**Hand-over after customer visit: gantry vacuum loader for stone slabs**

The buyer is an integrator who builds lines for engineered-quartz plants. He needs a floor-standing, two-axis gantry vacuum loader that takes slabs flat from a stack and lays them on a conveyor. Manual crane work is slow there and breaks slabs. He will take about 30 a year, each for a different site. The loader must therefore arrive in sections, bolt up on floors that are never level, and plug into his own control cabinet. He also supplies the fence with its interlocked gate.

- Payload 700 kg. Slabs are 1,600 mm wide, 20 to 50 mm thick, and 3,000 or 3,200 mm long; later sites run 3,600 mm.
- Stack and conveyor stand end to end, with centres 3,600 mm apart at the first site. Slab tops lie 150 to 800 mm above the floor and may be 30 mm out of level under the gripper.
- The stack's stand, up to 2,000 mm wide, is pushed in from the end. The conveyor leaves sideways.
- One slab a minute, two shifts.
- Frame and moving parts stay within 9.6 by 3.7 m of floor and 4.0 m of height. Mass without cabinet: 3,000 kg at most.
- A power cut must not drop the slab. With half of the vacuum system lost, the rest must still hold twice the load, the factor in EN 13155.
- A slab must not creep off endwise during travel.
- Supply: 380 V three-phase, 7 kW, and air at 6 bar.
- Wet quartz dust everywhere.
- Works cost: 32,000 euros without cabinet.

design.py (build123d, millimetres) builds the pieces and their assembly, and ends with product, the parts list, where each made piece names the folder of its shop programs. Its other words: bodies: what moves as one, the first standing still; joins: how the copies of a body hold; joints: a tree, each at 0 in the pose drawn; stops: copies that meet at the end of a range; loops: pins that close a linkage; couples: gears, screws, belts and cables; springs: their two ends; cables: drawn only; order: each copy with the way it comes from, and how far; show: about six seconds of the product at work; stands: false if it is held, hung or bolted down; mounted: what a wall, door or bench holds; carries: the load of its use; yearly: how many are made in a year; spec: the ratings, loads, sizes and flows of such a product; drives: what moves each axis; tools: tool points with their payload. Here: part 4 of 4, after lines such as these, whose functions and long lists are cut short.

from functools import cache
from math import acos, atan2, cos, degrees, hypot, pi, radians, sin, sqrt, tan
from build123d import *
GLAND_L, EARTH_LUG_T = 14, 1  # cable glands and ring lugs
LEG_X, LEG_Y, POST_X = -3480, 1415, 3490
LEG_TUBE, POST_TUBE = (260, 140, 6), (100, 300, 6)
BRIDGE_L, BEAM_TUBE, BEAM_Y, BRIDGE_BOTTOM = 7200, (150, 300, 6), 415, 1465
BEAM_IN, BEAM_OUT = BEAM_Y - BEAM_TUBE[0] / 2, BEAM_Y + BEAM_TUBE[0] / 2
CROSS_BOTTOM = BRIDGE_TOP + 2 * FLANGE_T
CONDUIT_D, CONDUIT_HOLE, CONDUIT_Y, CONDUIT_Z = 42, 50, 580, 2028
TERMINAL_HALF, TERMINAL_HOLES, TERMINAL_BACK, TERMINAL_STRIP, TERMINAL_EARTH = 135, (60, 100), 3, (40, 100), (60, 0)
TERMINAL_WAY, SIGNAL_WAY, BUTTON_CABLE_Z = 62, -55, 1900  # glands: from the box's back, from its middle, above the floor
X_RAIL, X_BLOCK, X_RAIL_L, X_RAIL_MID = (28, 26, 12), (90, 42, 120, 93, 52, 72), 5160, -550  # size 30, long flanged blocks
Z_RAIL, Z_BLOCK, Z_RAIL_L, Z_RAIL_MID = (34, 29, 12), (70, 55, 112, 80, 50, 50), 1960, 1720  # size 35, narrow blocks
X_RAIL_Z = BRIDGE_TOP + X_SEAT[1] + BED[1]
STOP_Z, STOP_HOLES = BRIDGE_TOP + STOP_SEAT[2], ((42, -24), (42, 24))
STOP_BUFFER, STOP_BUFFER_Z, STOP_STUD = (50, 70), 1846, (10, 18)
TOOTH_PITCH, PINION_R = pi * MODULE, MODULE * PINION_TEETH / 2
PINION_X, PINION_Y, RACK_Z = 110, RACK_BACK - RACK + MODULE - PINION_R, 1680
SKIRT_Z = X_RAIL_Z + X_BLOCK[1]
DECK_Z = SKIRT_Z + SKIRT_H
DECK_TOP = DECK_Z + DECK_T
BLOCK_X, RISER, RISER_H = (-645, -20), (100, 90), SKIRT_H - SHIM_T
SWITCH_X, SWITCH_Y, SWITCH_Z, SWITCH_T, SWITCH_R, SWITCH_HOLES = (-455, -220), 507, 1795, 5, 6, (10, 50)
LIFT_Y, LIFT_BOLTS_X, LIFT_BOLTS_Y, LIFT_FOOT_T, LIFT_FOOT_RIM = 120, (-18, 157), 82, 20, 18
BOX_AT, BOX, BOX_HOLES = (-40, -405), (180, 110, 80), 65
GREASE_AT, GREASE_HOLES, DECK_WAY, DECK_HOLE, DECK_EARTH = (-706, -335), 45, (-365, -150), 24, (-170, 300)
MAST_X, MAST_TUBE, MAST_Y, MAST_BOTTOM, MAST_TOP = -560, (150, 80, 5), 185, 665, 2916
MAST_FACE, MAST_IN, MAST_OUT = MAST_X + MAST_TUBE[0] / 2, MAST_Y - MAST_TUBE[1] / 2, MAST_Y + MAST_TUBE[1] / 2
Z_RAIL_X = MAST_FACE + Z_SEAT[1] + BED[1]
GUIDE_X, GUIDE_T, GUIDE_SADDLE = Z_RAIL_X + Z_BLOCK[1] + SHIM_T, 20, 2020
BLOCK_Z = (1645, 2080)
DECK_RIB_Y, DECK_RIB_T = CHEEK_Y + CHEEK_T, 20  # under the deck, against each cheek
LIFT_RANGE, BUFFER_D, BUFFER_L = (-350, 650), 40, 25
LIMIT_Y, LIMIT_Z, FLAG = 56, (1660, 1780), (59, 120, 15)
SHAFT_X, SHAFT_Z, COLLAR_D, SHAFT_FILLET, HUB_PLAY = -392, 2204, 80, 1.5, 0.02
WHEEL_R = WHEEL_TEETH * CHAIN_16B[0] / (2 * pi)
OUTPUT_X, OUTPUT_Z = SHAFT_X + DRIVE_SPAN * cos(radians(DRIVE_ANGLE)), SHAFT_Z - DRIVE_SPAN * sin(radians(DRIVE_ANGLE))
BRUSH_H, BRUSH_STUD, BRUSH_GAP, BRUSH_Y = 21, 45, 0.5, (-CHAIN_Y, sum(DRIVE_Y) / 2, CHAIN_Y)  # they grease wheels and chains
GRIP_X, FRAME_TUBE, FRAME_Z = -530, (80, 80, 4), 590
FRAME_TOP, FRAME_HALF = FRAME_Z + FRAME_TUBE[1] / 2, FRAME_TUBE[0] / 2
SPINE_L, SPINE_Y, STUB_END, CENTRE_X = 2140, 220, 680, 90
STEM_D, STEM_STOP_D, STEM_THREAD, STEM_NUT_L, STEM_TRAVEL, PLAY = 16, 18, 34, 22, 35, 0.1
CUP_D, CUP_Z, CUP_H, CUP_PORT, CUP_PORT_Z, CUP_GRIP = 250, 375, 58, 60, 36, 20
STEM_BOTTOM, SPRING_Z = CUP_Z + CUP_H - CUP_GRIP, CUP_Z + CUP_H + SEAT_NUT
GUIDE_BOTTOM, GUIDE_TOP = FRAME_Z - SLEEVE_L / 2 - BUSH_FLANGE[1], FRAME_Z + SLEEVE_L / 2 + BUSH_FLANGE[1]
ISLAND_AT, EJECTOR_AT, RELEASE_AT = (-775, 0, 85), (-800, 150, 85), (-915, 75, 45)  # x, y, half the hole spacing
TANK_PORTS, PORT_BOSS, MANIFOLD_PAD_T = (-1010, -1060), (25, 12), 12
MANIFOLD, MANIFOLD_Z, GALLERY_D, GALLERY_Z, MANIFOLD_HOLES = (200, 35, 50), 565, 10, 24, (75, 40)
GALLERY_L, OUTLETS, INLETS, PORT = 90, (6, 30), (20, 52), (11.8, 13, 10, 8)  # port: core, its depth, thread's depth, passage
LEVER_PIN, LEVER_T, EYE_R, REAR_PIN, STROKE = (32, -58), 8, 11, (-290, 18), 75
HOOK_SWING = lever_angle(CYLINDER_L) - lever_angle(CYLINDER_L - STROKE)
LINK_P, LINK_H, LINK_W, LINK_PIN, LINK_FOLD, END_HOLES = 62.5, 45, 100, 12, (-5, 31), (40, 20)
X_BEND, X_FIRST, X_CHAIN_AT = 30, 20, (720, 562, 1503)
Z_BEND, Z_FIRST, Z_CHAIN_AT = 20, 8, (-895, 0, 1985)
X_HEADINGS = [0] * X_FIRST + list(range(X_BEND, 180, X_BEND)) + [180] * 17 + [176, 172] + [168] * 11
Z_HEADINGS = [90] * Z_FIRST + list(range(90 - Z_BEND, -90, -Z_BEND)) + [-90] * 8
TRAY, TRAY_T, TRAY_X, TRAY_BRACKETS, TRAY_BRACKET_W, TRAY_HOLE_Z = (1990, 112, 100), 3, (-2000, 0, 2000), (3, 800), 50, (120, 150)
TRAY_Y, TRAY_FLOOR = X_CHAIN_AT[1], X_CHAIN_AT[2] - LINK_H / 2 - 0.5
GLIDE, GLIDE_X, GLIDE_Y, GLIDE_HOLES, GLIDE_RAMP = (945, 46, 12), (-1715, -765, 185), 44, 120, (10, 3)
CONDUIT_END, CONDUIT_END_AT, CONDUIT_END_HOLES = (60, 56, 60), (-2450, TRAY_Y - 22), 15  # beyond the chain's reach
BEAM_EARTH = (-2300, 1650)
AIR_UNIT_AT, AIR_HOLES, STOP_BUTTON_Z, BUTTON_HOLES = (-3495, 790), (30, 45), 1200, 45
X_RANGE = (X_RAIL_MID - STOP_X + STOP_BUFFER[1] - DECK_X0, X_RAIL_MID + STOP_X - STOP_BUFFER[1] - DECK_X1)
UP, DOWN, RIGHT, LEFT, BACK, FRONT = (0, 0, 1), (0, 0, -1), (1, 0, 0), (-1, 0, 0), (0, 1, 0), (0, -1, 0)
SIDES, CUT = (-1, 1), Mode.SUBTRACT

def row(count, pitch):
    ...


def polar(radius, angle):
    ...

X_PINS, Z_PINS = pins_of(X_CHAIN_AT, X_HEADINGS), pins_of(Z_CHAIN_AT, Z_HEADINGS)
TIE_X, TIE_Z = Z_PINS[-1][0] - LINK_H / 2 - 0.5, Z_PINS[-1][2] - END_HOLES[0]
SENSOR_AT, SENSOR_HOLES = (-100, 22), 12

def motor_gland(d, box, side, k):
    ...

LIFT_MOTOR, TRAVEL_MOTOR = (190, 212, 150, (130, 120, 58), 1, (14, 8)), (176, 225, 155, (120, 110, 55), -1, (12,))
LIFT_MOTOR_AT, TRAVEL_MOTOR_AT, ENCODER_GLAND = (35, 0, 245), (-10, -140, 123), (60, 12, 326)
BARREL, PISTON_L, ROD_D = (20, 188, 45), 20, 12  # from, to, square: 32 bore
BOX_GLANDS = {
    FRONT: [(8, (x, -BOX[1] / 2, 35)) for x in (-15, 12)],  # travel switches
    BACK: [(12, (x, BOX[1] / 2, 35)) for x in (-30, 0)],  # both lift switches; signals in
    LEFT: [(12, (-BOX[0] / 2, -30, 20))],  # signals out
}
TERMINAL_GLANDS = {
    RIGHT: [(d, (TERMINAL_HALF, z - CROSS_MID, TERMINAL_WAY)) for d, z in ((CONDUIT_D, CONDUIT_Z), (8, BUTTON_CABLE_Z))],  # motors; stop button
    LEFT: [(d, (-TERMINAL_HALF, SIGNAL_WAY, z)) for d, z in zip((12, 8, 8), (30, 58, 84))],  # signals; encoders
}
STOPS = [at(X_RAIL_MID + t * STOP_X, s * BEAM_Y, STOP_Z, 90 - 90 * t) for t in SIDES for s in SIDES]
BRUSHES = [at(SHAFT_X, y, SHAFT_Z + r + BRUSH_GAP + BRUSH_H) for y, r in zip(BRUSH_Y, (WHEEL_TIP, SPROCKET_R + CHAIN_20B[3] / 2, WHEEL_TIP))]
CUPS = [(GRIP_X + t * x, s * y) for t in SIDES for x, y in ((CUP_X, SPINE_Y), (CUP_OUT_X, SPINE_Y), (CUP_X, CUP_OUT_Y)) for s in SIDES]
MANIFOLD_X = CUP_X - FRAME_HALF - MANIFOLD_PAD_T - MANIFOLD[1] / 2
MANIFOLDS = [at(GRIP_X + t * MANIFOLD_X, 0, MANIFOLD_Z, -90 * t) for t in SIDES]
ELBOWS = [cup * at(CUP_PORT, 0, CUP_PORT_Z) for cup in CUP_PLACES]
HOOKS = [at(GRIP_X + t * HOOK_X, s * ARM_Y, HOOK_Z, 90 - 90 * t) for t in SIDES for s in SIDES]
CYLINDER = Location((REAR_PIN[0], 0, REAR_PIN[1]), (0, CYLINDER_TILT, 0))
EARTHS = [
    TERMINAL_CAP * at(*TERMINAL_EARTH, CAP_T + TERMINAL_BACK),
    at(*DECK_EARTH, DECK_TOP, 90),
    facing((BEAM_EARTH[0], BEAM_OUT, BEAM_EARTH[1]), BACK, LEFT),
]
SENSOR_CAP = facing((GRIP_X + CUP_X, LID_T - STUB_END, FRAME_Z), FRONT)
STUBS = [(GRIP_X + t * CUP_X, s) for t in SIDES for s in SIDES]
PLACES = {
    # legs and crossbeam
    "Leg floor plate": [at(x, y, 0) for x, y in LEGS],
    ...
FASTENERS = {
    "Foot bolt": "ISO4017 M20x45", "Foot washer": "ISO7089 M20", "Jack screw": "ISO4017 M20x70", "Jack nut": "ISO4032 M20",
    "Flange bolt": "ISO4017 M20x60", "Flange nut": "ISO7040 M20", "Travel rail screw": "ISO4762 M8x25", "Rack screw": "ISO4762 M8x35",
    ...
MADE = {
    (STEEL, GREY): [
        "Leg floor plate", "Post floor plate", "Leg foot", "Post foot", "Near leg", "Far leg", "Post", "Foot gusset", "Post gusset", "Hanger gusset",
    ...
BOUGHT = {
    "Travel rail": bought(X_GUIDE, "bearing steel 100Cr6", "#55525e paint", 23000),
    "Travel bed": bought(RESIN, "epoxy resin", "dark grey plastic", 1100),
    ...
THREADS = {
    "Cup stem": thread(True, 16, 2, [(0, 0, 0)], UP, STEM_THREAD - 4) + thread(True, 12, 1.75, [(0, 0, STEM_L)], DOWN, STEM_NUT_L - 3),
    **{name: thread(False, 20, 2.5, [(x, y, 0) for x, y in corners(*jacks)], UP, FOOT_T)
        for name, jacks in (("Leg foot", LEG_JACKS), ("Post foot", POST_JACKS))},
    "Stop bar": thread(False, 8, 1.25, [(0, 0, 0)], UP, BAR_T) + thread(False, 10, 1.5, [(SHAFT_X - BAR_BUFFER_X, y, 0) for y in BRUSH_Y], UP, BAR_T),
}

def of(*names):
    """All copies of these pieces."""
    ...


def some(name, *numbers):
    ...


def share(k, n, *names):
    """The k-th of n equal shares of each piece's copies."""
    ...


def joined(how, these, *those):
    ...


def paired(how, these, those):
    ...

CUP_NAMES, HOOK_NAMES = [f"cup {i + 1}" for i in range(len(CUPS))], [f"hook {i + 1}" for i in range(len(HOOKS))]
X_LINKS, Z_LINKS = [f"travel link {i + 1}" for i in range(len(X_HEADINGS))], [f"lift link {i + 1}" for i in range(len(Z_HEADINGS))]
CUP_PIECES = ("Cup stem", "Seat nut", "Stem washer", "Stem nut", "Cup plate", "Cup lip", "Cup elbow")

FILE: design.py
BODIES = {
    "frame": of("Near beam"),
    "carriage": of(
        "Deck", "Front skirt", "Back skirt", "Cross skirt", "Nose skirt", "Riser", "Block keeper", "Keeper screw", "Travel block", "Travel block screw",
        "Switch bracket", "Switch screw", "Proximity switch", "Tow bracket", "Tow screw", "Outrigger", "Outrigger bolt", "Junction box", "Grease block",
        "Deck screw", "Tower cheek", "Guide plate", "Lift block", "Lift block screw", "Stop bar", "Stop bar screw", "Lift buffer", "Travel gearbox",
        "Travel motor", "Gearbox bolt", "Gearbox washer", "Pinion shroud", "Shroud floor", "Shroud screw", "Lift gearbox", "Lift motor", "Drive chain",
        "Bearing outer", "Bearing housing", "Housing shim", "Cover screw", "Deck grommet", "Travel shim", "Lift shim", "Keeper bolt", "Grease brush",
        "Brush nut", "Tension lug", "Tension screw", "Deck rib",
    ) + ["Moving end-1", "Fixed end-2", "Earth lug-2", "Earth screw-2"] + some("Chain end screw", 1, 2, 3, 4),
    "mast": of(
        "Mast tube", "Mast web", "Lift seat", "Mast cap", "Mast foot", "Anchor lug", "Lug rib", "Stop lug", "Limit flag", "Chain guard", "Mast tie",
        "Lift rail", "Lift rail screw", "Lift chain", "Chain anchor", "Chain nut", "Mast bolt", "Mast washer", "Spine", "Cross tube", "Manifold pad",
        "Stub", "Frame cap", "Sensor cap", "Slab sensor", "Sensor screw", "Mount plate", "Valve plate", "Arm pad", "Arm", "Arm cap", "Arm bolt",
        "Arm washer", "Guide sleeve", "Guide bush", "Cup spring", "Manifold", "Manifold screw", "Hose fitting", "Port plug", "Vacuum switch",
        "Valve island", "Ejector", "Release valve", "Valve screw", "Clamp plate", "Hook base", "Clamp bolt", "Hook lug", "Cylinder lug", "Hook pin",
        "Hook clip", "Arm spacer", "Port boss", "Stop rib", "Stop beam", "Guide strip", "Lift bed",
    ) + ["Moving end-2"] + some("Chain end screw", 5, 6),
    "pinion": of("Travel output", "Pinion", "Pinion key", "Pinion washer", "Pinion screw"),
    "lift shaft": of("Lift shaft", "Pin wheel", "Wheel key", "Shaft sprocket", "Shaft key", "Bearing inner") + some("Hub screw", 1, 2, 3),
    "lift output": of("Lift output", "Sprocket", "Sprocket key", "Sprocket washer", "Sprocket bolt") + ["Hub screw-4"],
    **{name: share(k, len(CUPS), *CUP_PIECES) for k, name in enumerate(CUP_NAMES)},
    **{name: share(k, 4, "Hook", "Hook lever", "Hook bush", "Hook pad") for k, name in enumerate(HOOK_NAMES)},
    **{f"{name} barrel": share(k, 4, "Cylinder barrel") + share(2 * k, 8, "Clevis pin", "Clevis clip") for k, name in enumerate(HOOK_NAMES)},
    **{f"{name} rod": share(k, 4, "Cylinder rod") + share(2 * k + 1, 8, "Clevis pin", "Clevis clip") for k, name in enumerate(HOOK_NAMES)},
    **{name: [copy] for name, copy in zip(X_LINKS + Z_LINKS, of("Chain link"))},
}

BEAMS, EXTENSIONS = of("Near beam", "Far beam"), of("Near extension", "Far extension")
TRAYS = ["Tray-1", "Middle tray-1", "Tray-2"]
LEG_COPIES, SKIRTS = of("Near leg", "Far leg"), of("Front skirt", "Back skirt")
POST_GUSSET_COPIES, POST_TOP_GUSSETS = of("Foot gusset")[16:] + of("Post gusset"), of("Hanger gusset")[8:]
CUP_TUBES = [f"Spine-{1 + (y > 0)}" if abs(y) == SPINE_Y else f"Stub-{1 + (y > 0) + 2 * (x > GRIP_X)}" for x, y in CUPS]
# All welds are MAG, made before painting: fillets, but for the beams' two butt welds.
JOINS = [
    *[j for k in (0, 1) for j in joined("weld", share(k, 2, "Leg foot") + share(k, 4, "Leg flange") + share(2 * k, 5, "Foot gusset") + share(2 * k + 1, 5,
        "Foot gusset"), [LEG_COPIES[k]])],
    *[j for k in (0, 1) for j in joined("weld", of("Foot gusset")[8 * k:8 * k + 8], share(k, 2, "Leg foot"))],
    *joined("weld", ["Post foot-1", "Post flange-1"], of("Post")),
    *joined("weld", POST_GUSSET_COPIES, of("Post", "Post foot")),
    *joined("weld", POST_TOP_GUSSETS, ["Post-1", "Post flange-1"]),
    *joined("weld", of("Crossbeam cap", "Terminal cap", "Flange gusset") + some("Leg flange", 3, 4) + some("Hanger plate", 3, 4) + of("Hanger gusset")[:8],
        of("Crossbeam")),
    *[j for k in (0, 1) for j in joined("weld", share(k, 2, "Flange gusset"), some("Leg flange", 3 + k)) + joined("weld", share(k, 4, "Hanger gusset"),
        some("Hanger plate", 3 + k))],
    *joined("weld", ["Bridge tie-1"], EXTENSIONS),
    *joined("weld", ["Bridge tie-2"], BEAMS),
    *paired("weld", BEAMS + of("Travel seat") + some("Hanger plate", 1, 2), EXTENSIONS * 3),
    *paired("weld", of("Travel seat"), BEAMS),
    *paired("weld", of("Beam cap"), EXTENSIONS + BEAMS),
    *paired("weld", of("Stop seat", "Stop key"), EXTENSIONS + BEAMS + of("Stop seat")),
    *paired("glue", of("Travel bed", "Lift bed"), of("Travel seat", "Lift seat")),
    *[j for k, tray in enumerate(TRAYS) for j in joined("weld", share(k, 3, "Tray bracket"), [tray])],
    ["Rack ledge-1", "Far beam-1", "weld"],
    ["Post flange-2", "Bridge tie-2", "weld"],
    *paired("glue", of("Warning plate", "Notice plate", "Rating plate"), of("Near extension") * 2 + of("Near beam")),
    *paired("weld", of("Stop post", "Shroud floor"), of("Stop foot", "Pinion shroud")),
    *joined("weld", SKIRTS + of("Cross skirt", "Nose skirt", "Riser", "Tower cheek", "Tension lug"), of("Deck")),
    *joined("weld", of("Cross skirt"), SKIRTS),
    *joined("weld", of("Deck rib"), of("Deck", "Cross skirt")),
    *paired("weld", of("Deck rib"), of("Tower cheek")),
    ["Nose skirt-1", "Cross skirt-2", "weld"],
    *joined("weld", of("Guide plate"), of("Tower cheek", "Deck")),
    *joined("press", of("Bearing inner"), of("Lift shaft")),
    *joined("weld", of("Mast web", "Mast cap", "Mast foot", "Anchor lug", "Mast tie", "Stop beam"), of("Mast tube")),
    *paired("weld", of("Lift seat"), of("Mast tube")),
    *joined("weld", of("Mast cap", "Mast foot", "Anchor lug", "Lug rib", "Stop lug", "Stop rib", "Stop beam", "Limit flag", "Chain guard"), of("Mast web")),
    *[j for k in (0, 1) for j in joined("weld", share(k, 2, "Guide strip"), share(k, 2, "Chain guard"))],
    *joined("weld", of("Lug rib"), ["Anchor lug-1", "Mast foot-1"]),
    *paired("weld", of("Stop rib"), of("Stop lug")),
    ["Stop rib-1", "Anchor lug-1", "weld"],
    *joined("weld", of("Cross tube", "Mount plate", "Valve plate"), of("Spine")),
    *[j for k in (0, 1) for j in joined("weld", share(k, 2, "Port boss"), share(k, 2, "Spine"))],
    *paired("weld", of("Manifold pad"), of("Cross tube")),
    *paired("weld", of("Stub") + of("Frame cap")[:4], of("Spine") * 4),
    *paired("weld", some("Frame cap", 5, 6) + ["Sensor cap-1", "Frame cap-7"] + of("Arm pad"), of("Stub") * 2),
    *paired("weld", of("Guide sleeve"), CUP_TUBES),
    *paired("press", of("Guide bush"), of("Guide sleeve") * 2),
    *paired("weld", of("Arm cap"), of("Arm") * 2),
    *[j for k in (0, 1) for j in joined("weld", share(k, 2, "Arm spacer"), share(k, 2, "Arm"))],
    *[j for k in range(4) for j in joined("weld", share(k, 4, "Hook lug", "Cylinder lug"), share(k, 4, "Hook base"))],
    *paired("weld", of("Hook lever"), of("Hook")),
    *paired("press", of("Hook bush"), of("Hook")),
    *paired("glue", of("Hook pad"), of("Hook")),
]


def spot(place, point=(0, 0, 0)):
    return tuple((place * Pos(point)).position)


def aim(place, way):
    return tuple(Vector(spot(place, way)) - place.position)


def joint(name, kind, on, moves, point, axis, **more):
    return {"name": name, "type": kind, "on": on, "moves": moves, "at": point, "axis": axis, **more}


def chain_bends(headings, first):
    return [b - a for a, b in zip([first, *headings], headings)]


def chain_joints(names, root, pins, headings, way):
    """Each link folds one way, and hardly at all the other; the first, on its bracket, not at all."""
    return [
        joint(name, "hinge", on, name, pin, FRONT, range=sorted(way * fold - now for fold in ((0, LINK_FOLD[1]) if on == root else LINK_FOLD)), limp=True)
        for name, on, pin, now in zip(names, [root, *names], pins, chain_bends(headings, headings[0]))
    ]


JOINTS = [
    joint("travel", "slide", "frame", "carriage", (sum(BLOCK_X) / 2, -BEAM_Y, X_RAIL_Z + X_RAIL[1] / 2), RIGHT, range=X_RANGE),
    joint("lift", "slide", "carriage", "mast", (Z_RAIL_X + Z_RAIL[1] / 2, -MAST_Y, sum(BLOCK_Z) / 2), UP, range=LIFT_RANGE),
    joint("pinion", "hinge", "carriage", "pinion", (PINION_X, PINION_Y, DECK_TOP), UP),
    joint("lift shaft", "hinge", "carriage", "lift shaft", (SHAFT_X, 0, SHAFT_Z), BACK),
    joint("lift output", "hinge", "carriage", "lift output", (OUTPUT_X, LIFT_Y, OUTPUT_Z), BACK),
    # a stem can also turn in its bushes, as far as its hose lets it, and its cup tilts on the swivel
    *[joint(name, "slide", "mast", name, (x, y, FRAME_Z), UP, range=(0, STEM_TRAVEL)) for name, (x, y) in zip(CUP_NAMES, CUPS)],
    *[j for name, hook in zip(HOOK_NAMES, HOOKS) for j in (
        joint(name, "hinge", "mast", name, spot(hook), aim(hook, BACK), range=(0, HOOK_SWING)),
        joint(f"{name} barrel", "hinge", "mast", f"{name} barrel", spot(hook * CYLINDER), aim(hook, BACK), range=(-2, 6)),
        joint(f"{name} rod", "slide", f"{name} barrel", f"{name} rod", spot(hook * CYLINDER, (BARREL[1], 0, 0)), aim(hook * CYLINDER, LEFT), range=(0, STROKE)),
    )],
    *chain_joints(X_LINKS, "frame", X_PINS, X_HEADINGS, 1),
    *chain_joints(Z_LINKS, "carriage", Z_PINS, Z_HEADINGS, -1),
]


# ---------------------------------------------------------------- cables and hoses
BLACK, RED, EARTH = "black rubber", "#e01820 plastic", "#8fb82a plastic"
CONDUIT_OUT = CONDUIT_END_AT[0] + CONDUIT_END[0] / 2
MANIFOLD_TOP = MANIFOLD_Z + MANIFOLD[2]


def lead(d, finish, *stretches):
    """stretches: (body, point, ...); a point is (x, y, z), or (x, y, z, way) where its way isn't that from neighbour to neighbour."""
    marks = [(body, p) for body, *points in stretches for p in points]
    places = [Vector(*p[:3]) for _, p in marks]
    through = []
    for i, (body, p) in enumerate(marks):
        way = Vector(p[3]) if len(p) > 3 else sum(((b - a).normalized()
            for a, b in zip(places[max(i - 1, 0):i + 1], places[max(i - 1, 0) + 1:i + 2])), Vector())
        through.append([body, tuple(places[i]), tuple(way.normalized())])
    return {"d": d, "finish": finish, "through": through}


def in_chain(names, pins, lane):
    return [(name, ((a[0] + b[0]) / 2, a[1] + lane, (a[2] + b[2]) / 2, tuple(Vector(b) - Vector(a)))) for name, a, b in zip(names, pins, pins[1:])]


def along_bridge(lane, *after):
    """Through the travel energy chain, and on over the carriage."""
    (x0, y, z0), (x1, _, z1) = X_PINS[0], X_PINS[-1]
    return [("frame", (x0 - 70, y + lane, z0, RIGHT)), *in_chain(X_LINKS, X_PINS, lane), ("carriage", (x1 - 60, y + lane, z1, LEFT), *after)]


def in_tray(d, lane, lift=0):
    """On the tray's floor between the glide bars, then up into the fixed end."""
    return [(x, TRAY_Y + lane, TRAY_FLOOR + d / 2 + 0.5 + lift, RIGHT) for x in (GLIDE_X[0] - GLIDE[0] / 2 - 20, X_CHAIN_AT[0] - 200)]


def from_conduit(d, lane, *after):
    return lead(d, BLACK, ("frame", (CONDUIT_OUT, TRAY_Y + lane, X_CHAIN_AT[2], RIGHT), *in_tray(d, lane + 1)), *along_bridge(lane, *after))


def past_conduit(d, lane):
    """Into the tray's open end and along its outer wall, past the conduit's end."""
    return [(x, TRAY_Y + 18 + lane, TRAY_FLOOR + d / 2 + 1, RIGHT) for x in (TRAY_X[0] - TRAY[0] / 2, CONDUIT_OUT)]


def into_gland(place, point, way):
    return (*spot(place, Vector(point) + Vector(way) * GLAND_L), aim(place, -Vector(way)))


def out_of_terminals(way, k):
    """From the terminal strip out through a gland."""
    box, (_, (x, y, z)) = PLACES["Terminal box"][0], TERMINAL_GLANDS[way][k]
    return [(*spot(box, (u, y, z)), aim(box, way)) for u in (TERMINAL_STRIP[0] * way[0], x + GLAND_L * way[0])]


def from_terminals(k, lane, *after):
    """Round the far leg's flange and along the crossbeam's underside to the tray, apart from the motors' cables."""
    d, start, u = TERMINAL_GLANDS[LEFT][k][0], out_of_terminals(LEFT, k), 13 * k
    hung = [(-3420 - u, y, CROSS_BOTTOM - 8, FRONT) for y in (1180, 800)]
    return lead(d, BLACK, ("frame", *start, (-3255 + u, start[1][1] - 15, 1800), (-3230 + u, 1440, 1720), (-3330, 1290 + u, 1730), *hung,
        (-3380, 660 + u, 1700), (-3200, 595 + u, 1545), *past_conduit(d, lane), *in_tray(d, lane + 1)), *along_bridge(lane, *after))


def into_motor(name, motor, k):
    d, _, _, box, side, _ = motor
    return into_gland(PLACES[name][0], motor_gland(d, box, side, k), (0, side, 0))


def down_mast(s):
    """From the deck's left edge, under the outrigger, through the lift energy chain and down inside the mast to the valve island."""
    x0, x1, y = Z_PINS[0][0], Z_PINS[-1][0], 15 * s
    return [
        ("carriage", (-730, s * 130, 1908), (-785, s * 95, 1890), (-840, s * 35, 1868), (x0, y, 1922, UP)),
        *in_chain(Z_LINKS, Z_PINS, y),
        ("mast", (x1, y, TIE_Z - 30, DOWN), (x1, y, 820, DOWN), (x1 - 110, y, 705, LEFT), (ISLAND_AT[0] + 40, y, 705, LEFT)),
    ]


def cup_hose(k):
    """The four cups on a spine go to the galleries on their own side, the two on its stubs to those on the other side."""
    (x, y), elbow = CUPS[k], ELBOWS[k]
    t, s = (1 if x > GRIP_X else -1), (1 if y > 0 else -1)
    crossing = ((560, 430, 458), (555, 250, 470), (560, 90, 466 + 10 * s), (590, 0, 476 + 10 * s))
    lane, between = ((75, ()), (45, ((850, 70, 445), (710, 45, 458))), (-15, crossing))[k // 2 % 3]
    return lead(10, RED, (CUP_NAMES[k], (*spot(elbow, (26, 0, 19)), aim(elbow, RIGHT))),
        ("mast", *[(GRIP_X + t * u, s * v, z) for u, v, z in between], (GRIP_X + t * MANIFOLD_X, s * lane, MANIFOLD_Z - 24, UP)))


def hook_lines(k):
    """A wrapped loom of two hoses and the reed switches' lead along the arm; the hoses end in the flow controls."""
    (x, s), barrel = STUBS[k], HOOKS[k] * CYLINDER
    t = 1 if x > GRIP_X else -1
    out = ((-790, s * 51, 728, UP), (-745, s * 130, 800), (-640, s * 280, 760), (-400, s * 330, 715),
        (-100, s * 440, 668)) if t > 0 else ((-803, s * 17, 728, UP), (-870, s * 30, 815), (-960, s * 170, 790), (-1060, s * 420, 700))
    arm = [(GRIP_X + t * u, s * v, z) for u, v, z in ((680, 545, 720), (900, 562, 672), (1150, 562, 665), (1420, 595, 570))]
    hoses = [
        lead(6, BLACK, ("mast", (*arm[-1], (t, 0, -0.3))),
            (f"{HOOK_NAMES[k]} barrel", *[(*spot(barrel, (u, v, z)), aim(barrel, w)) for u, v, z, w in ((port - 26, side, -68, RIGHT), (port, 0, -42.5, UP))]))
        for port, side in ((BARREL[0] + 14, 0), (BARREL[1] - 14, 8))
    ]
    return [lead(16, BLACK, ("mast", *out, *arm)), *hoses]


def vacuum_lines(s):
    """One circuit: ejector, reservoir, release valve, its gallery in the left manifold, on to that in the right one; and the leads from the valve island."""
    top, y, left, right = FRAME_TOP + PORT_BOSS[1] + 24, s * SPINE_Y, GRIP_X - MANIFOLD_X, GRIP_X + MANIFOLD_X
    past_mast = [(-650, -275, 760), (-400, -260, 830), (-330, -200, 740)] if s < 0 else [(-650, 270, 715), (-400, 265, 715), (-310, 200, 690)]
    return [
        lead(10, RED, ("mast", (RELEASE_AT[0] - 30, s * 60, 675, LEFT), (-1105, s * 30, 690), (left, s * INLETS[0], MANIFOLD_TOP + 24, DOWN))),
        lead(10, RED, ("mast", (left, s * INLETS[1], MANIFOLD_TOP + 24, UP), (-1125, s * 130, 720), (-1000, s * 270, 735), *past_mast, (-200, s * 110, 670),
            (30, s * 65, 690), (right, s * INLETS[1], MANIFOLD_TOP + 24, DOWN))),
        lead(5, BLACK, ("mast", (right, s * INLETS[0], MANIFOLD_TOP + 50, UP), (30, s * 80, 715), (-330, s * 250, 700), (-640, s * 250, 700),
            (-700, s * 110, 685), (ISLAND_AT[0] + 45, s * 35, 660, LEFT))),
        lead(8, BLACK, ("mast", (ISLAND_AT[0] + 20, s * 72, 665, (0, s, 0)), (ISLAND_AT[0] + 20, s * (EJECTOR_AT[1] - 22), 665, (0, s, 0)))),
        lead(10, RED, ("mast", (EJECTOR_AT[0] - 70, s * EJECTOR_AT[1], 685, LEFT), (-965, s * 200, 715), (TANK_PORTS[0], y, top, DOWN))),
        lead(10, RED, ("mast", (TANK_PORTS[1], y, top, UP), (-1030, s * 140, 710), (RELEASE_AT[0] - 30, s * 90, 675, RIGHT))),
        lead(5, BLACK, ("mast", (ISLAND_AT[0] - 40, s * 51, 710, LEFT), (RELEASE_AT[0] + 18, s * 58, 720, LEFT)) if s > 0 else ("mast",
            (ISLAND_AT[0] - 40, -51, 710, LEFT), (RELEASE_AT[0] + 30, -60, 685, LEFT))),
    ]


def grease_line(k, level, *points):
    """From an outlet of the distributor; the lines to the far side first cross the deck."""
    z, x = DECK_TOP + 30 + 10 * level, -665 - 6 * (k % 2)
    start = (GREASE_AT[0] + 15, GREASE_AT[1] - 24 + 16 * k, z, RIGHT)
    return lead(4, "white plastic", ("carriage", start, *([(x, -200, z - 8), (x, 190, z - 8)] if k > 1 else []), *points))


def nipple(place, rail, size):
    return (*spot(place, (size[2] / 2 + 10, 0, (rail[1] + size[1]) / 2 - 1)), aim(place, LEFT))


def travel_grease(k):
    """Down beside the mast and under the deck's rib to a travel block."""
    end, s, far = nipple(PLACES["Travel block"][k], X_RAIL, X_BLOCK), SIDES[k // 2], k % 2
    x, z = -625 + 15 * far, end[2]
    under_deck = [(-500, s * 370, z - 4), (-220, s * 385, z - 4)] if far else [(-535, s * 360, z)]
    past_rib = [(x, s * (MAST_OUT + 15), level, DOWN) for level in (DECK_Z, SKIRT_Z + 15)] + [(x, s * (DECK_RIB_Y + DECK_RIB_T / 2), z, (0, s, 0))]
    return grease_line(k, 0, *past_rib, *under_deck, end)


def lift_grease(k):
    """Between the mast and a cheek, then down or up to a lift block."""
    end, s, upper = nipple(PLACES["Lift block"][k], Z_RAIL, Z_BLOCK), SIDES[k // 2], k % 2
    z = DECK_TOP + 30 + 10 * upper
    turn = (end[0], s * (MAST_Y + 5), z + 35 * SIDES[upper], (0, 0, SIDES[upper]))
    return grease_line(k, 1, (-630, s * 262, z), (-520, s * 246, z, RIGHT), (-458, s * 220, z), turn, end)


def brush_grease(k):
    """Along the deck, up the near cheek's edge and over the upper stop bar to a brush."""
    (x, y, z), u = spot(BRUSHES[k], (0, 0, BRUSH_STUD)), 5 * k
    start = (GREASE_AT[0] + 15, GREASE_AT[1] - 16 + 16 * k, DECK_TOP + 20, RIGHT)
    return lead(4, "white plastic", ("carriage", start, (-560, -276 + u, DECK_TOP + 3, RIGHT), (-300, -276 + u, DECK_TOP + 3, RIGHT), (-262, -268 + u, 1960),
        (-298, -248 + u, 2030, UP), (-298, -248 + u, 2255, UP), (-345, -225 + u, 2345), (-372 - u, y - 45, 2385, BACK), (x, y, z, DOWN)))


AIR_X, AIR_Y, AIR_Z = AIR_UNIT_AT[0], -LEG_Y - LEG_TUBE[1] / 2 - 32, AIR_UNIT_AT[1]
SWITCH_TOP = SWITCH_Z + 15
JUNCTION_BOX = PLACES["Junction box"][0]
# Supply and wiring. The cabinet (PLC, two inverters, braking resistor, safety relay) stands apart; its cables plug into the terminal box.
# From there chain-rated cables run uncut to the carriage: motors and earth in the conduit (30% full), signals and encoders beside it.
#   380 V 3~, main switch and 25 A fuses: 16 A breaker, lift inverter 5.5 kW -> lift motor (8.8 A, 18 A peak) by 4 x 2.5 + 4 x 1, d 14
#                                         10 A breaker, travel inverter 2.2 kW -> travel motor (3.7 A, 7 A peak) by 4 x 1.5 + 4 x 1, d 12
#   brakes: spring applied, released by a contactor of each inverter; the other thin pair is the motor's thermistor, which trips its inverter
#   earth: the fourth core to each motor; 6 mm2 from the terminal strip to screws of their own in the crossbeam, the bridge and the deck
#   5 V 0.2 A, from each inverter: its motor's encoder, shielded pairs, d 8
#   24 V 3 A, fused, from the cabinet's supply: signal cable d 12 to the junction box -> two travel and two lift switches;
#                                    on to the valve island -> six valves, two vacuum switches, eight reed switches, slab sensor
#   stop button and the four final limit switches: two channels each to the safety relay, which takes the torque off both inverters and drops both brakes;
#                the valves are bistable, so vacuum and hooks hold. The PLC homes on these switches at creep speed and keeps inside them by the encoders.
#                For homing and backing off, a spring-return key switch in the cabinet bridges the four limits; never the stop button or the gate.
#   air 0.6 MPa, 12 mm hose: air unit -> valve island -> ejectors and hook cylinders
#   vacuum, two circuits: ejector -> spine -> release valve -> a gallery in each manifold -> three cups at each end -> vacuum switch. Either holds the slab
#                level alone: 6870 N are 1230 N on the most loaded of its six cups, which holds 2670 N at 0.6 bar.
# The machine works in the plant's fenced cell, whose gate is on the safety relay; sprockets and chains are therefore bare.
# The clips and ties along the cables, and the fittings on valves, ejectors and air unit, are left out
CABLES = [
    # conduit: terminal box, round behind the crossbeam and through it, tray
    lead(CONDUIT_D, BLACK, ("frame", *out_of_terminals(RIGHT, 0), (-3765, 1450, CONDUIT_Z, FRONT), (-3740, CONDUIT_Y + 150, CONDUIT_Z, FRONT),
        (LEG_X - 105, CONDUIT_Y, CONDUIT_Z, RIGHT), (LEG_X + 85, CONDUIT_Y, CONDUIT_Z, RIGHT), (-3260, 578, 1997), (-3130, 575, 1890), (-2950, 562, 1765),
        (-2720, 545, 1575), (CONDUIT_OUT - CONDUIT_END[0] - GLAND_L, CONDUIT_END_AT[1], TRAY_FLOOR + CONDUIT_END[2] / 2, RIGHT))),
    # lift motor, travel motor, signals to the junction box, and the motors' encoders
    from_conduit(14, -31, (-10, 525, 1960, UP), (55, 505, 2025, RIGHT), (170, 470, 1995), (240, 440, 2080, UP), (130, 400, 2235), (-30, 385, 2250),
        (-125, 295, 2300), into_motor("Lift motor", LIFT_MOTOR, 0)),
    from_conduit(12, -17, (-30, 545, 1970, UP), (45, 535, 2050, RIGHT), (180, 500, 1960), (260, 420, 2010), (262, 200, 2110), (230, 100, 2130),
        into_motor("Travel motor", TRAVEL_MOTOR, 0)),
    from_terminals(0, -4, (-70, 535, 1905), (-98, 440, 1907, FRONT), (-98, -180, 1907, FRONT), into_gland(JUNCTION_BOX, BOX_GLANDS[BACK][1][1], BACK)),
    from_terminals(1, 20, (0, 582, 1955, UP), (60, 575, 2005, RIGHT), (150, 540, 2040), (225, 420, 2140), (228, 315, 2215),
        into_gland(PLACES["Travel gearbox"][0], ENCODER_GLAND, RIGHT)),
    from_terminals(2, 29, (-20, 591, 1965, UP), (45, 590, 2035, RIGHT), (120, 560, 2100), (110, 470, 2200), (-60, 405, 2235), (-150, 290, 2320),
        into_motor("Lift motor", LIFT_MOTOR, 1)),
    # earth: bridge, deck, crossbeam
    lead(5, EARTH, ("frame", (CONDUIT_OUT, TRAY_Y - 31, TRAY_FLOOR + 40, RIGHT), (CONDUIT_OUT + 35, TRAY_Y - 31, TRAY_FLOOR + 85, UP),
        (CONDUIT_OUT + 45, BEAM_OUT + 15, BEAM_EARTH[1] - 30), (*spot(EARTHS[2], (22, 0, 3)), RIGHT))),
    lead(5, EARTH, ("frame", (CONDUIT_OUT, TRAY_Y - 10, TRAY_FLOOR + 40, RIGHT), *in_tray(5, 30, 9)),
        *along_bridge(37, (-60, 599, 1900), (-150, 540, 1930), (-170, 420, 1912), (*spot(EARTHS[1], (22, 0, 3)), FRONT))),
    lead(5, EARTH, ("frame", (*spot(EARTHS[0], (22, 0, 3)), aim(EARTHS[0], RIGHT)), (*spot(EARTHS[0], (52, 0, 38)), aim(EARTHS[0], UP)),
        (*spot(EARTHS[0], (-20, 0, 75)), aim(EARTHS[0], LEFT)))),
    # signals on to the valve island
    lead(12, BLACK, ("carriage", (BOX_AT[0] - BOX[0] / 2 - GLAND_L, -435, DECK_TOP + 20, LEFT), (-270, -440, 1907, LEFT), (-560, -430, 1907),
        (-655, -290, 1907)), *down_mast(-1)),
    # air from the air unit to the valve island
    lead(12, RED, ("frame", (AIR_X - 75, AIR_Y, AIR_Z, LEFT), (AIR_X - 113, AIR_Y + 8, AIR_Z + 45, UP), (-3606, -1494, 1150, UP), (-3620, -1470, 1620, UP),
        (-3675, -1420, 1770), (-3640, -1330, 1890), (-3580, -1150, 1950, BACK),
        (-3580, 540, 1950, BACK), (-3590, 680, 1830, DOWN), (-3460, 660, 1715), (-3200, 602, 1530), *past_conduit(12, 9), *in_tray(12, 10)),
        *along_bridge(9, (-110, 555, 1905), (-260, 420, 1907), (-600, 300, 1907)), *down_mast(1)),
    # supply hose, coiled on the air unit
    lead(12, RED, ("frame", (AIR_X + 75, AIR_Y, AIR_Z, RIGHT),
        *[(AIR_X + 25 + polar(r, a)[0], AIR_Y - 10 - 6 * i, AIR_Z - 25 + polar(r, a)[1] * 1.15)
        for i, (r, a) in enumerate(((105, -20), (125, -80), (125, -140), (120, -200), (125, -260), (125, -320), (120, -380), (90, -440), (100, -500),
        (105, -560), (100, -620), (105, -670)))])),
    # stop button
    lead(8, BLACK, ("frame", (LEG_X, -LEG_Y + LEG_TUBE[1] / 2 + 25, STOP_BUTTON_Z + 35, UP), (LEG_X, -LEG_Y + 85, 1600, UP), (-3560, -1270, 1700),
        (-3605, -1230, 1790), (-3595, -1150, 1870), *[(-3578, y, BUTTON_CABLE_Z, BACK) for y in (-1000, 1250)], (-3675, 1520, BUTTON_CABLE_Z, BACK),
        *[(x, y, z, RIGHT) for x, y, z, _ in out_of_terminals(RIGHT, 1)[::-1]])),
    # travel switches, then lift switches
    lead(8, BLACK, ("carriage", (BOX_AT[0] - 15, -474, 1934, FRONT), (-110, -530, 1885), (-200, -550, 1800), (-320, -545, 1778), (-405, -535, 1845),
        (SWITCH_X[0], -SWITCH_Y, SWITCH_TOP, DOWN))),
    lead(8, BLACK, ("carriage", (BOX_AT[0] + 12, -474, 1934, FRONT), (-70, -545, 1900), (-170, -520, 1868), (SWITCH_X[1], -SWITCH_Y, SWITCH_TOP, DOWN))),
    *[lead(5, BLACK, ("carriage", (GUIDE_X + GUIDE_T + 15, LIMIT_Y, z, RIGHT), (-353, LIMIT_Y - 35, z + 5, FRONT),
        (DECK_WAY[0] + u, DECK_WAY[1], SKIRT_Z + 30, UP), (DECK_WAY[0] + u, DECK_WAY[1], DECK_TOP + 4, UP), (-320, -170 - u, 1925), (-200, -200 - u, 1912),
        (-105 + u, -265, 1928), (BOX_AT[0] - 30 + u, BOX_AT[1] + BOX[1] / 2 + GLAND_L, DECK_TOP + 35, FRONT))) for z, u in zip(LIMIT_Z, (3, -3))],
    # grease, cup hoses, hook looms, vacuum
    *[line(k) for line in (travel_grease, lift_grease) for k in range(4)],
    *[brush_grease(k) for k in range(len(BRUSHES))],
    *[cup_hose(k) for k in range(len(CUPS))],
    *[line for k in range(len(HOOKS)) for line in hook_lines(k)],
    *[line for s in SIDES for line in vacuum_lines(s)],
    # slab sensor
    lead(10, BLACK, ("mast", (*spot(SENSOR_CAP, (SENSOR_AT[0] - 22, SENSOR_AT[1], -11)), LEFT), (-120, -640, 572), (-350, -560, 600), (-520, -400, 670),
        (-680, -240, 705), (-700, -110, 695), (ISLAND_AT[0] + 45, -50, 672, LEFT))),
]


# ---------------------------------------------------------------- order of assembly
def put(these, way=None, travel=150):
    return {"put": [these] if isinstance(these, str) else these, **({"from": way, "travel": travel} if way else {})}


def each(name, travel=150, numbers=None, way=UP):
    """Each copy along that way of its own; those that share a way come in one step."""
    steps = {}
    for n, place in enumerate(PLACES[name], 1):
        if not numbers or n in numbers:
            steps.setdefault(tuple(round(v, 6) + 0.0 for v in aim(place, way)), []).append(f"{name}-{n}")
    return [put(these, own, travel) for own, these in steps.items()]


def led(these, *moves):
    """By several straight moves, given from the place outward."""
    return {"put": these, "path": moves}


def rail_screws(name, blocks, way, shift):
    """The blocks are pushed along for the screws that lie under them."""
    under = [copy for copy, screw in zip(of(name), PLACES[name]) if any((screw.position - block.position).length < 90 for block in PLACES[blocks])]
    return [put([copy for copy in of(name) if copy not in under], way), {**put(under, way), "aside": dict.fromkeys(of(blocks), shift)}]


def laid(these):
    """Chains come as lengths: a roller chain is closed by connecting links, an energy chain is snapped on to its ends"""
    return [{"put": [copy], "in_place": "opened"} for copy in these]


def poured(these):
    return [{"put": [copy], "in_place": "poured"} for copy in these]


def group(name, *steps):
    return {"group": name, "steps": list(steps)}


def leg_group(k):
    return group(f"leg {k + 1}", put(share(k, 2, "Leg foot")), put(LEG_COPIES[k], UP), put(of("Foot gusset")[8 * k:8 * k + 8], UP, 1800),
        put(share(k, 4, "Leg flange"), UP))


def hook_groups(k):
    one = lambda *names: share(k, 4, *names)
    out, side, n = aim(HOOKS[k], RIGHT), aim(HOOKS[k], BACK), (k + 1,)
    return [
        group(f"finger {k + 1}", put(one("Hook")), put(one("Hook lever"), side, 40), put(one("Hook bush"), side, 40), *each("Hook pad", 30, n)),
        group(
            f"hook unit {k + 1}", put(one("Hook base")), put(one("Hook lug", "Cylinder lug"), DOWN), put(f"@finger {k + 1}", out, 200),
            *each("Hook pin", 70, n, DOWN), put(one("Hook clip"), DOWN, 30), put(one("Cylinder barrel", "Cylinder rod"), DOWN),
            *each("Clevis pin", 50, (2 * k + 1, 2 * k + 2), DOWN), put(one("Clevis clip"), DOWN, 30),
        ),
    ]


ORDER = [
    leg_group(0),
    leg_group(1),
    group("post", put(of("Post foot")), put(of("Post"), UP), put(POST_GUSSET_COPIES, UP, 1500), put(POST_TOP_GUSSETS, UP), put("Post flange-1", UP)),
    group(
        "crossbeam", put(of("Crossbeam")), *each("Crossbeam cap"), *each("Terminal cap"), put(some("Leg flange", 3, 4) + some("Hanger plate", 3, 4), DOWN),
        put(of("Flange gusset") + of("Hanger gusset")[:8], UP, 300),
    ),
    group(
        "bridge", put(of("Near beam")), put(of("Near extension"), LEFT), put(of("Bridge tie"), BACK), *[put(c, BACK) for c in of("Far beam", "Far extension")],
        *each("Beam cap"), put(of("Travel seat") + some("Hanger plate", 1, 2), UP), put(of("Rack ledge"), UP), put("Post flange-2", DOWN),
        put(of("Stop seat"), UP), put(of("Stop key"), UP),
    ),
    *[group(f"tray {k + 1}", put(tray), put(share(k, 3, "Tray bracket"), DOWN, 200)) for k, tray in enumerate(TRAYS)],
    *[group(f"guard {k + 1}", put(share(k, 2, "Chain guard")), put(share(k, 2, "Guide strip"), RIGHT)) for k in (0, 1)],
    group(
        "mast", put("Mast tube-1"), put(of("Mast web"), BACK), put(of("Mast tie", "Stop beam"), BACK), put("Mast tube-2", BACK),
        put(of("Mast foot"), DOWN), put(of("Mast cap"), UP),
        put("@guard 1", RIGHT), put("@guard 2", RIGHT), put(of("Lift seat", "Anchor lug", "Stop lug", "Limit flag"), RIGHT), put(of("Lug rib", "Stop rib"), RIGHT),
        *poured(of("Lift bed")), put(of("Lift rail", "Lift block"), RIGHT), *rail_screws("Lift rail screw", "Lift block", RIGHT, (0, 0, 200)),
        led(["Moving end-2"], (0, 0, 100), (-250, 0, 0)), *each("Chain end screw", 150, (5, 6)),
    ),
    group(
        "carriage", put(of("Deck")), put(of("Riser", "Deck rib"), DOWN), put(of("Cross skirt"), DOWN), put(SKIRTS, DOWN), put(of("Nose skirt"), DOWN),
        put(of("Tension lug"), UP), put(of("Tower cheek"), UP, 400), put(of("Guide plate"), UP, 750),
    ),
    group(
        "lift drive", put(of("Lift gearbox", "Lift motor", "Lift output")), *each("Sprocket key", 30), put(of("Sprocket"), FRONT, 100),
        *each("Hub screw", 60, (4,)),
        put(of("Sprocket washer"), FRONT, 30), put(of("Sprocket bolt"), FRONT, 50),
    ),
    group(
        "cross shaft", put(of("Lift shaft")), *each("Shaft key", 30), put(of("Shaft sprocket"), FRONT, 260), *each("Wheel key", 30), *each("Pin wheel", 160),
        *each("Hub screw", 40, (1, 2, 3)), put(["Bearing inner-1", "Bearing outer-1"], FRONT, 50), put(["Bearing inner-2", "Bearing outer-2"], BACK, 50),
    ),
    group("upper bar", put("Stop bar-2"), put(of("Grease brush"), DOWN, 60), put(of("Brush nut"), UP, 40)),
    group("shroud", put(of("Pinion shroud")), put(of("Shroud floor"), DOWN)),
    *[group(f"stop {k + 1}", put(share(k, 4, "Stop foot")), put(share(k, 4, "Stop post"), UP)) for k in range(len(STOPS))],
    group(
        "lift unit", put("@carriage"), put(of("Deck grommet"), UP, 40), put("@mast", DOWN, 1500),
        put(some("Lift shim", 1, 3), DOWN), put(some("Lift shim", 2, 4), UP), *each("Lift block screw"), *each("Proximity switch", 80, (3, 4)),
        led(of("Tension screw"), (-24, 0, 0), (0, 0, 300)),
        put("@cross shaft", RIGHT, 200), *each("Housing shim", 30), *each("Bearing housing", 80), *each("Cover screw"),
        put(some("Chain nut", 1, 2, 3, 4), RIGHT), led(some("Chain anchor", 1, 2), (0, 0, 100), (200, 0, 0)),
            led(some("Chain anchor", 3, 4), (0, 0, -90), (200, 0, 0)),
        *laid(of("Lift chain")), led(some("Chain nut", 5, 6), (0, 0, -55), (200, 0, 0)), put(some("Chain nut", 7, 8), UP),
        put("Stop bar-1", RIGHT, 200), put("@upper bar", RIGHT, 200), *each("Stop bar screw", 60), *each("Lift buffer", 40),
        put("@lift drive", RIGHT, 700), *[{"put": [chain], "in_place": "wound"} for chain in of("Drive chain")],
        put(of("Travel gearbox", "Travel motor", "Travel output"), UP, 250), *each("Gearbox washer", 80), *each("Gearbox bolt", 80),
        *each("Pinion key", 30), put(of("Pinion"), DOWN, 60), put(of("Pinion washer"), DOWN, 30), put(of("Pinion screw"), DOWN, 50),
        put("@shroud", DOWN), *each("Shroud screw", 20),
    ),
    group(
        "gripper frame", put("Spine-1"), put(of("Cross tube"), BACK), put("Spine-2", BACK), put(of("Stub"), UP), *each("Frame cap"),
            *each("Sensor cap"),
        put(of("Guide sleeve"), UP), put(of("Mount plate", "Valve plate", "Arm pad", "Port boss", "Manifold pad"), UP),
    ),
    *[group(f"arm {k + 1}", put(share(k, 2, "Arm")), put(share(k, 2, "Arm spacer"), UP, 60), *each("Arm cap", 30, (k + 1, k + 3))) for k in (0, 1)],
    *[step for k in range(len(HOOKS)) for step in hook_groups(k)],
    group(
        "gripper", put("@gripper frame"), *each("Guide bush", 40), put(of("Cup spring"), DOWN), put(of("Cup stem"), DOWN, 260), put(of("Stem washer"), UP, 40),
            put(of("Stem nut"), UP, 40),
        put(of("Seat nut"), DOWN, 40), put(of("Cup plate", "Cup lip"), DOWN, 60), put(of("Cup elbow"), UP, 30),
        *each("Manifold", 60, way=FRONT), *each("Manifold screw", 60), *each("Hose fitting", 30), *each("Port plug", 30), *each("Vacuum switch", 30),
        put(of("Valve island", "Ejector", "Release valve"), UP), *each("Valve screw"), put(of("Slab sensor"), LEFT), *each("Sensor screw"),
        put("@arm 1", UP), put("@arm 2", UP), put(of("Arm washer"), UP), put(of("Arm bolt"), UP),
        *[put(f"@hook unit {k + 1}", DOWN) for k in range(len(HOOKS))], put(of("Clamp plate"), UP), put(of("Clamp bolt"), UP),
    ),
    put(of("Leg floor plate", "Post floor plate")), put("@leg 1", UP), put("@leg 2", UP), put("@post", UP),
    put(of("Jack nut", "Foot washer"), UP, 60), put(of("Jack screw", "Foot bolt"), UP, 80),
    # the crane holds the bridge's left end until it hangs on the crossbeam
    put("@bridge", UP, 300), put("@crossbeam", UP, 300), put(of("Flange bolt"), UP, 70), put(of("Flange nut")[8:16], DOWN, 400),
    *[led(some("Flange nut", *(first + n for first in (1, 5, 17) for n in pair)), (0, 0, -40), (s * 300, 0, 0)) for s, pair in zip(SIDES, ((0, 1), (2, 3)))],
    *poured(of("Travel bed")),
    put(of("Travel rail", "Travel block"), UP), *rail_screws("Travel rail screw", "Travel block", UP, (300, 0, 0)), put(of("Rack"), UP), *each("Rack screw"),

    *[put(f"@tray {k + 1}", BACK) for k in range(len(TRAYS))], *each("Tray screw", 150), put(of("Glide bar"), UP), *each("Glide screw", 40),
    put(of("Switch cam", "Warning plate", "Notice plate", "Rating plate"), FRONT), *each("Cam screw"),
    put(of("Travel shim"), UP), put("@lift unit", UP, 1400), put(of("Block keeper"), FRONT), *each("Keeper bolt", 40), *each("Keeper screw", 40),
    *each("Travel block screw"),
    *[put(f"@stop {k + 1}", UP) for k in range(len(STOPS))], put(of("Stop washer"), UP), put(of("Stop bolt"), UP), *each("Travel buffer", 40),
    put("@gripper", DOWN, 250), put(of("Mast washer"), UP, 40), led(of("Mast bolt"), (0, 0, 200), (0, -1200, 0)),
    put(of("Switch bracket"), FRONT), *each("Switch screw"), *each("Proximity switch", 80, (1, 2)), put(of("Tow bracket"), BACK), *each("Tow screw"),
    put(of("Outrigger", "Junction box", "Grease block"), UP), put(of("Outrigger bolt", "Deck screw"), UP),
    put(["Conduit end-1", "Fixed end-1", "Moving end-1"], UP), put("Fixed end-2", LEFT), *each("Tray floor screw", 40),
    *each("Chain end screw", 40, (1, 2, 3, 4)), *laid(of("Chain link")),
    *each("Conduit grommet", 30), put(of("Terminal box"), BACK), *each("Terminal screw"),
    *each("Earth lug"), *each("Earth screw"), put(of("Terminal lid"), BACK),
    put(of("Air unit"), FRONT), *each("Air unit screw"), put(of("Stop button"), BACK), *each("Button screw"),
]


# ---------------------------------------------------------------- the show
def rolled(names, first, bend, free, links):
    """The hinges of an energy chain whose bend has rolled on by that many links; its moving end has then gone twice as far."""
    count = 180 // abs(bend)
    return {name: bend * ((first + links <= i < first + links + count) - (first <= i < first + count)) for i, name in enumerate(names) if name not in free}


def run(axis, start, end, seconds):
    """From one number of chain links to another."""
    chain = (X_LINKS, X_FIRST, X_BEND, X_LINKS[-20:]) if axis == "travel" else (Z_LINKS, Z_FIRST, -Z_BEND, Z_LINKS[12:15] + Z_LINKS[-1:])
    step = 1 if end > start else -1
    return [{"move": {axis: 2 * LINK_P * k, **rolled(*chain, k)}, "seconds": seconds / abs(end - start), "steady": True}
        for k in range(start + step, end + step, step)]


def all_to(names, value, seconds):
    return {"move": dict.fromkeys(names, value), "seconds": seconds}


SHOW = [
    *run("lift", 0, -2, 0.5), all_to(CUP_NAMES, 25, 0.2), all_to(CUP_NAMES, 0, 0.2), *run("lift", -2, 0, 0.4), all_to(HOOK_NAMES, HOOK_SWING, 0.5),
    *run("lift", 0, 4, 0.7), *run("travel", 0, -17, 1.8), all_to(HOOK_NAMES, 0, 0.4), *run("lift", 4, -1, 0.7), *run("lift", -1, 0, 0.2),
        *run("travel", -17, 0, 1.2),
]

product = {
    "name": "Gantry vacuum slab loader",
    "yearly": 30,
    "pieces": {
        **{name: {"folder": name.lower().replace(" ", "_"), "material": material, "finish": finish, **({"threads": THREADS[name]} if name in THREADS else {})}
            for (material, finish), names in MADE.items() for name in names},
        **BOUGHT,
        **{name: {"bought": size} for name, size in FASTENERS.items()},
    },
    "bodies": BODIES,
    "joins": JOINS,
    "joints": JOINTS,
    "loops": [
        *[{"between": [f"{name} rod", name], "at": spot(hook, (LEVER_PIN[0], 0, LEVER_PIN[1])), "axis": BACK} for name, hook in zip(HOOK_NAMES, HOOKS)],
        {"between": ["carriage", X_LINKS[-1]], "at": X_PINS[-1], "axis": BACK},
        {"between": ["mast", Z_LINKS[-1]], "at": Z_PINS[-1], "axis": BACK},
    ],
    "couples": [
        {"follows": "pinion", "drive": "travel", "ratio": degrees(1 / PINION_R), "between": ["Pinion-1", "Rack-1"]},
        {"follows": "lift shaft", "drive": "lift", "ratio": degrees(1 / WHEEL_R), "between": ["Pin wheel-1", "Lift chain-1"]},  # both wheels drive
        *[{"follows": "lift output", "drive": "lift shaft", "between": ["Sprocket-1", "Shaft sprocket-1"], "belt": chain} for chain in of("Drive chain")],
    ],
    "stops": [
        {"joint": "travel", "at": X_RANGE[0], "between": ["Cross skirt-1", "Travel buffer-1"]},
        {"joint": "travel", "at": X_RANGE[1], "between": ["Cross skirt-2", "Travel buffer-3"]},
        {"joint": "lift", "at": LIFT_RANGE[0], "between": ["Stop lug-2", "Lift buffer-2"]},
        {"joint": "lift", "at": LIFT_RANGE[1], "between": ["Stop lug-1", "Lift buffer-1"]},
        *[{"joint": name, "at": 0, "between": [f"Stem washer-{k}", f"Guide bush-{k + len(CUPS)}"]} for k, name in enumerate(CUP_NAMES, 1)],
        *[{"joint": name, "at": STEM_TRAVEL, "between": [f"Cup stem-{k}", f"Guide bush-{k}"]} for k, name in enumerate(CUP_NAMES, 1)],
        *[{"joint": f"{name} rod", "at": end, "between": [f"Cylinder rod-{k}", f"Cylinder barrel-{k}"]} for k, name in enumerate(HOOK_NAMES, 1)
            for end in (0, STROKE)],
    ],
    "springs": [{"copy": copy, "from": [name, (x, y, SPRING_Z)], "to": ["mast", (x, y, GUIDE_BOTTOM)]}
        for copy, name, (x, y) in zip(of("Cup spring"), CUP_NAMES, CUPS)],
    "drives": [
        {"joint": "travel", "by": ["Travel motor-1", "Travel output-1"], "rated": 2090, "peak": 3700, "speed": 680, "brake": True},  # 94 N m at 145 rpm on the pinion
        {"joint": "lift", "by": ["Lift motor-1", "Lift output-1"], "rated": 13600, "peak": 21000, "speed": 260, "brake": True},  # 850 N m at 41 rpm, less 3% in the chains
        *[{"joint": name, "by": [f"Cylinder barrel-{k}", f"Cylinder rod-{k}"], "rated": 20, "peak": 25, "speed": 70}  # 415 N on 49 to 66 mm
            for k, name in enumerate(HOOK_NAMES, 1)],
    ],
    "tools": [{"on": "Mount plate-1", "at": (GRIP_X, 0, CUP_Z), "payload_kg": 700}],
    "carries": [{"on": of("Cup plate"), "newtons": 6870}],
    "cables": CABLES,
    "order": ORDER,
    "show": SHOW,
    "stands": False,
    "mounted": of("Leg floor plate", "Post floor plate"),
    "spec": {
        "grams": 2300000,
        "volts": 380,
        "watts": 7000,
        "loads": [{"on": f"Stop post-{k}", "newtons": 12000, "way": aim(stop, RIGHT), "at": spot(stop, (0, 0, STOP_BUFFER_Z - STOP_Z))}
            for k, stop in enumerate(STOPS, 1)],
        "flows": [  # from each cup's hose to that of its circuit; the 0.6 bar are under the room's pressure, not over it
            {"of": "air", "bar": 0.6, "in": spot(m, (x, 0, -12)), "out": spot(m, (INLETS[1] * SIDES[x > 0], 0, MANIFOLD[2] + 12)), "bore": 7}
            for m in MANIFOLDS for x in row(*OUTLETS)
        ],
    },
}
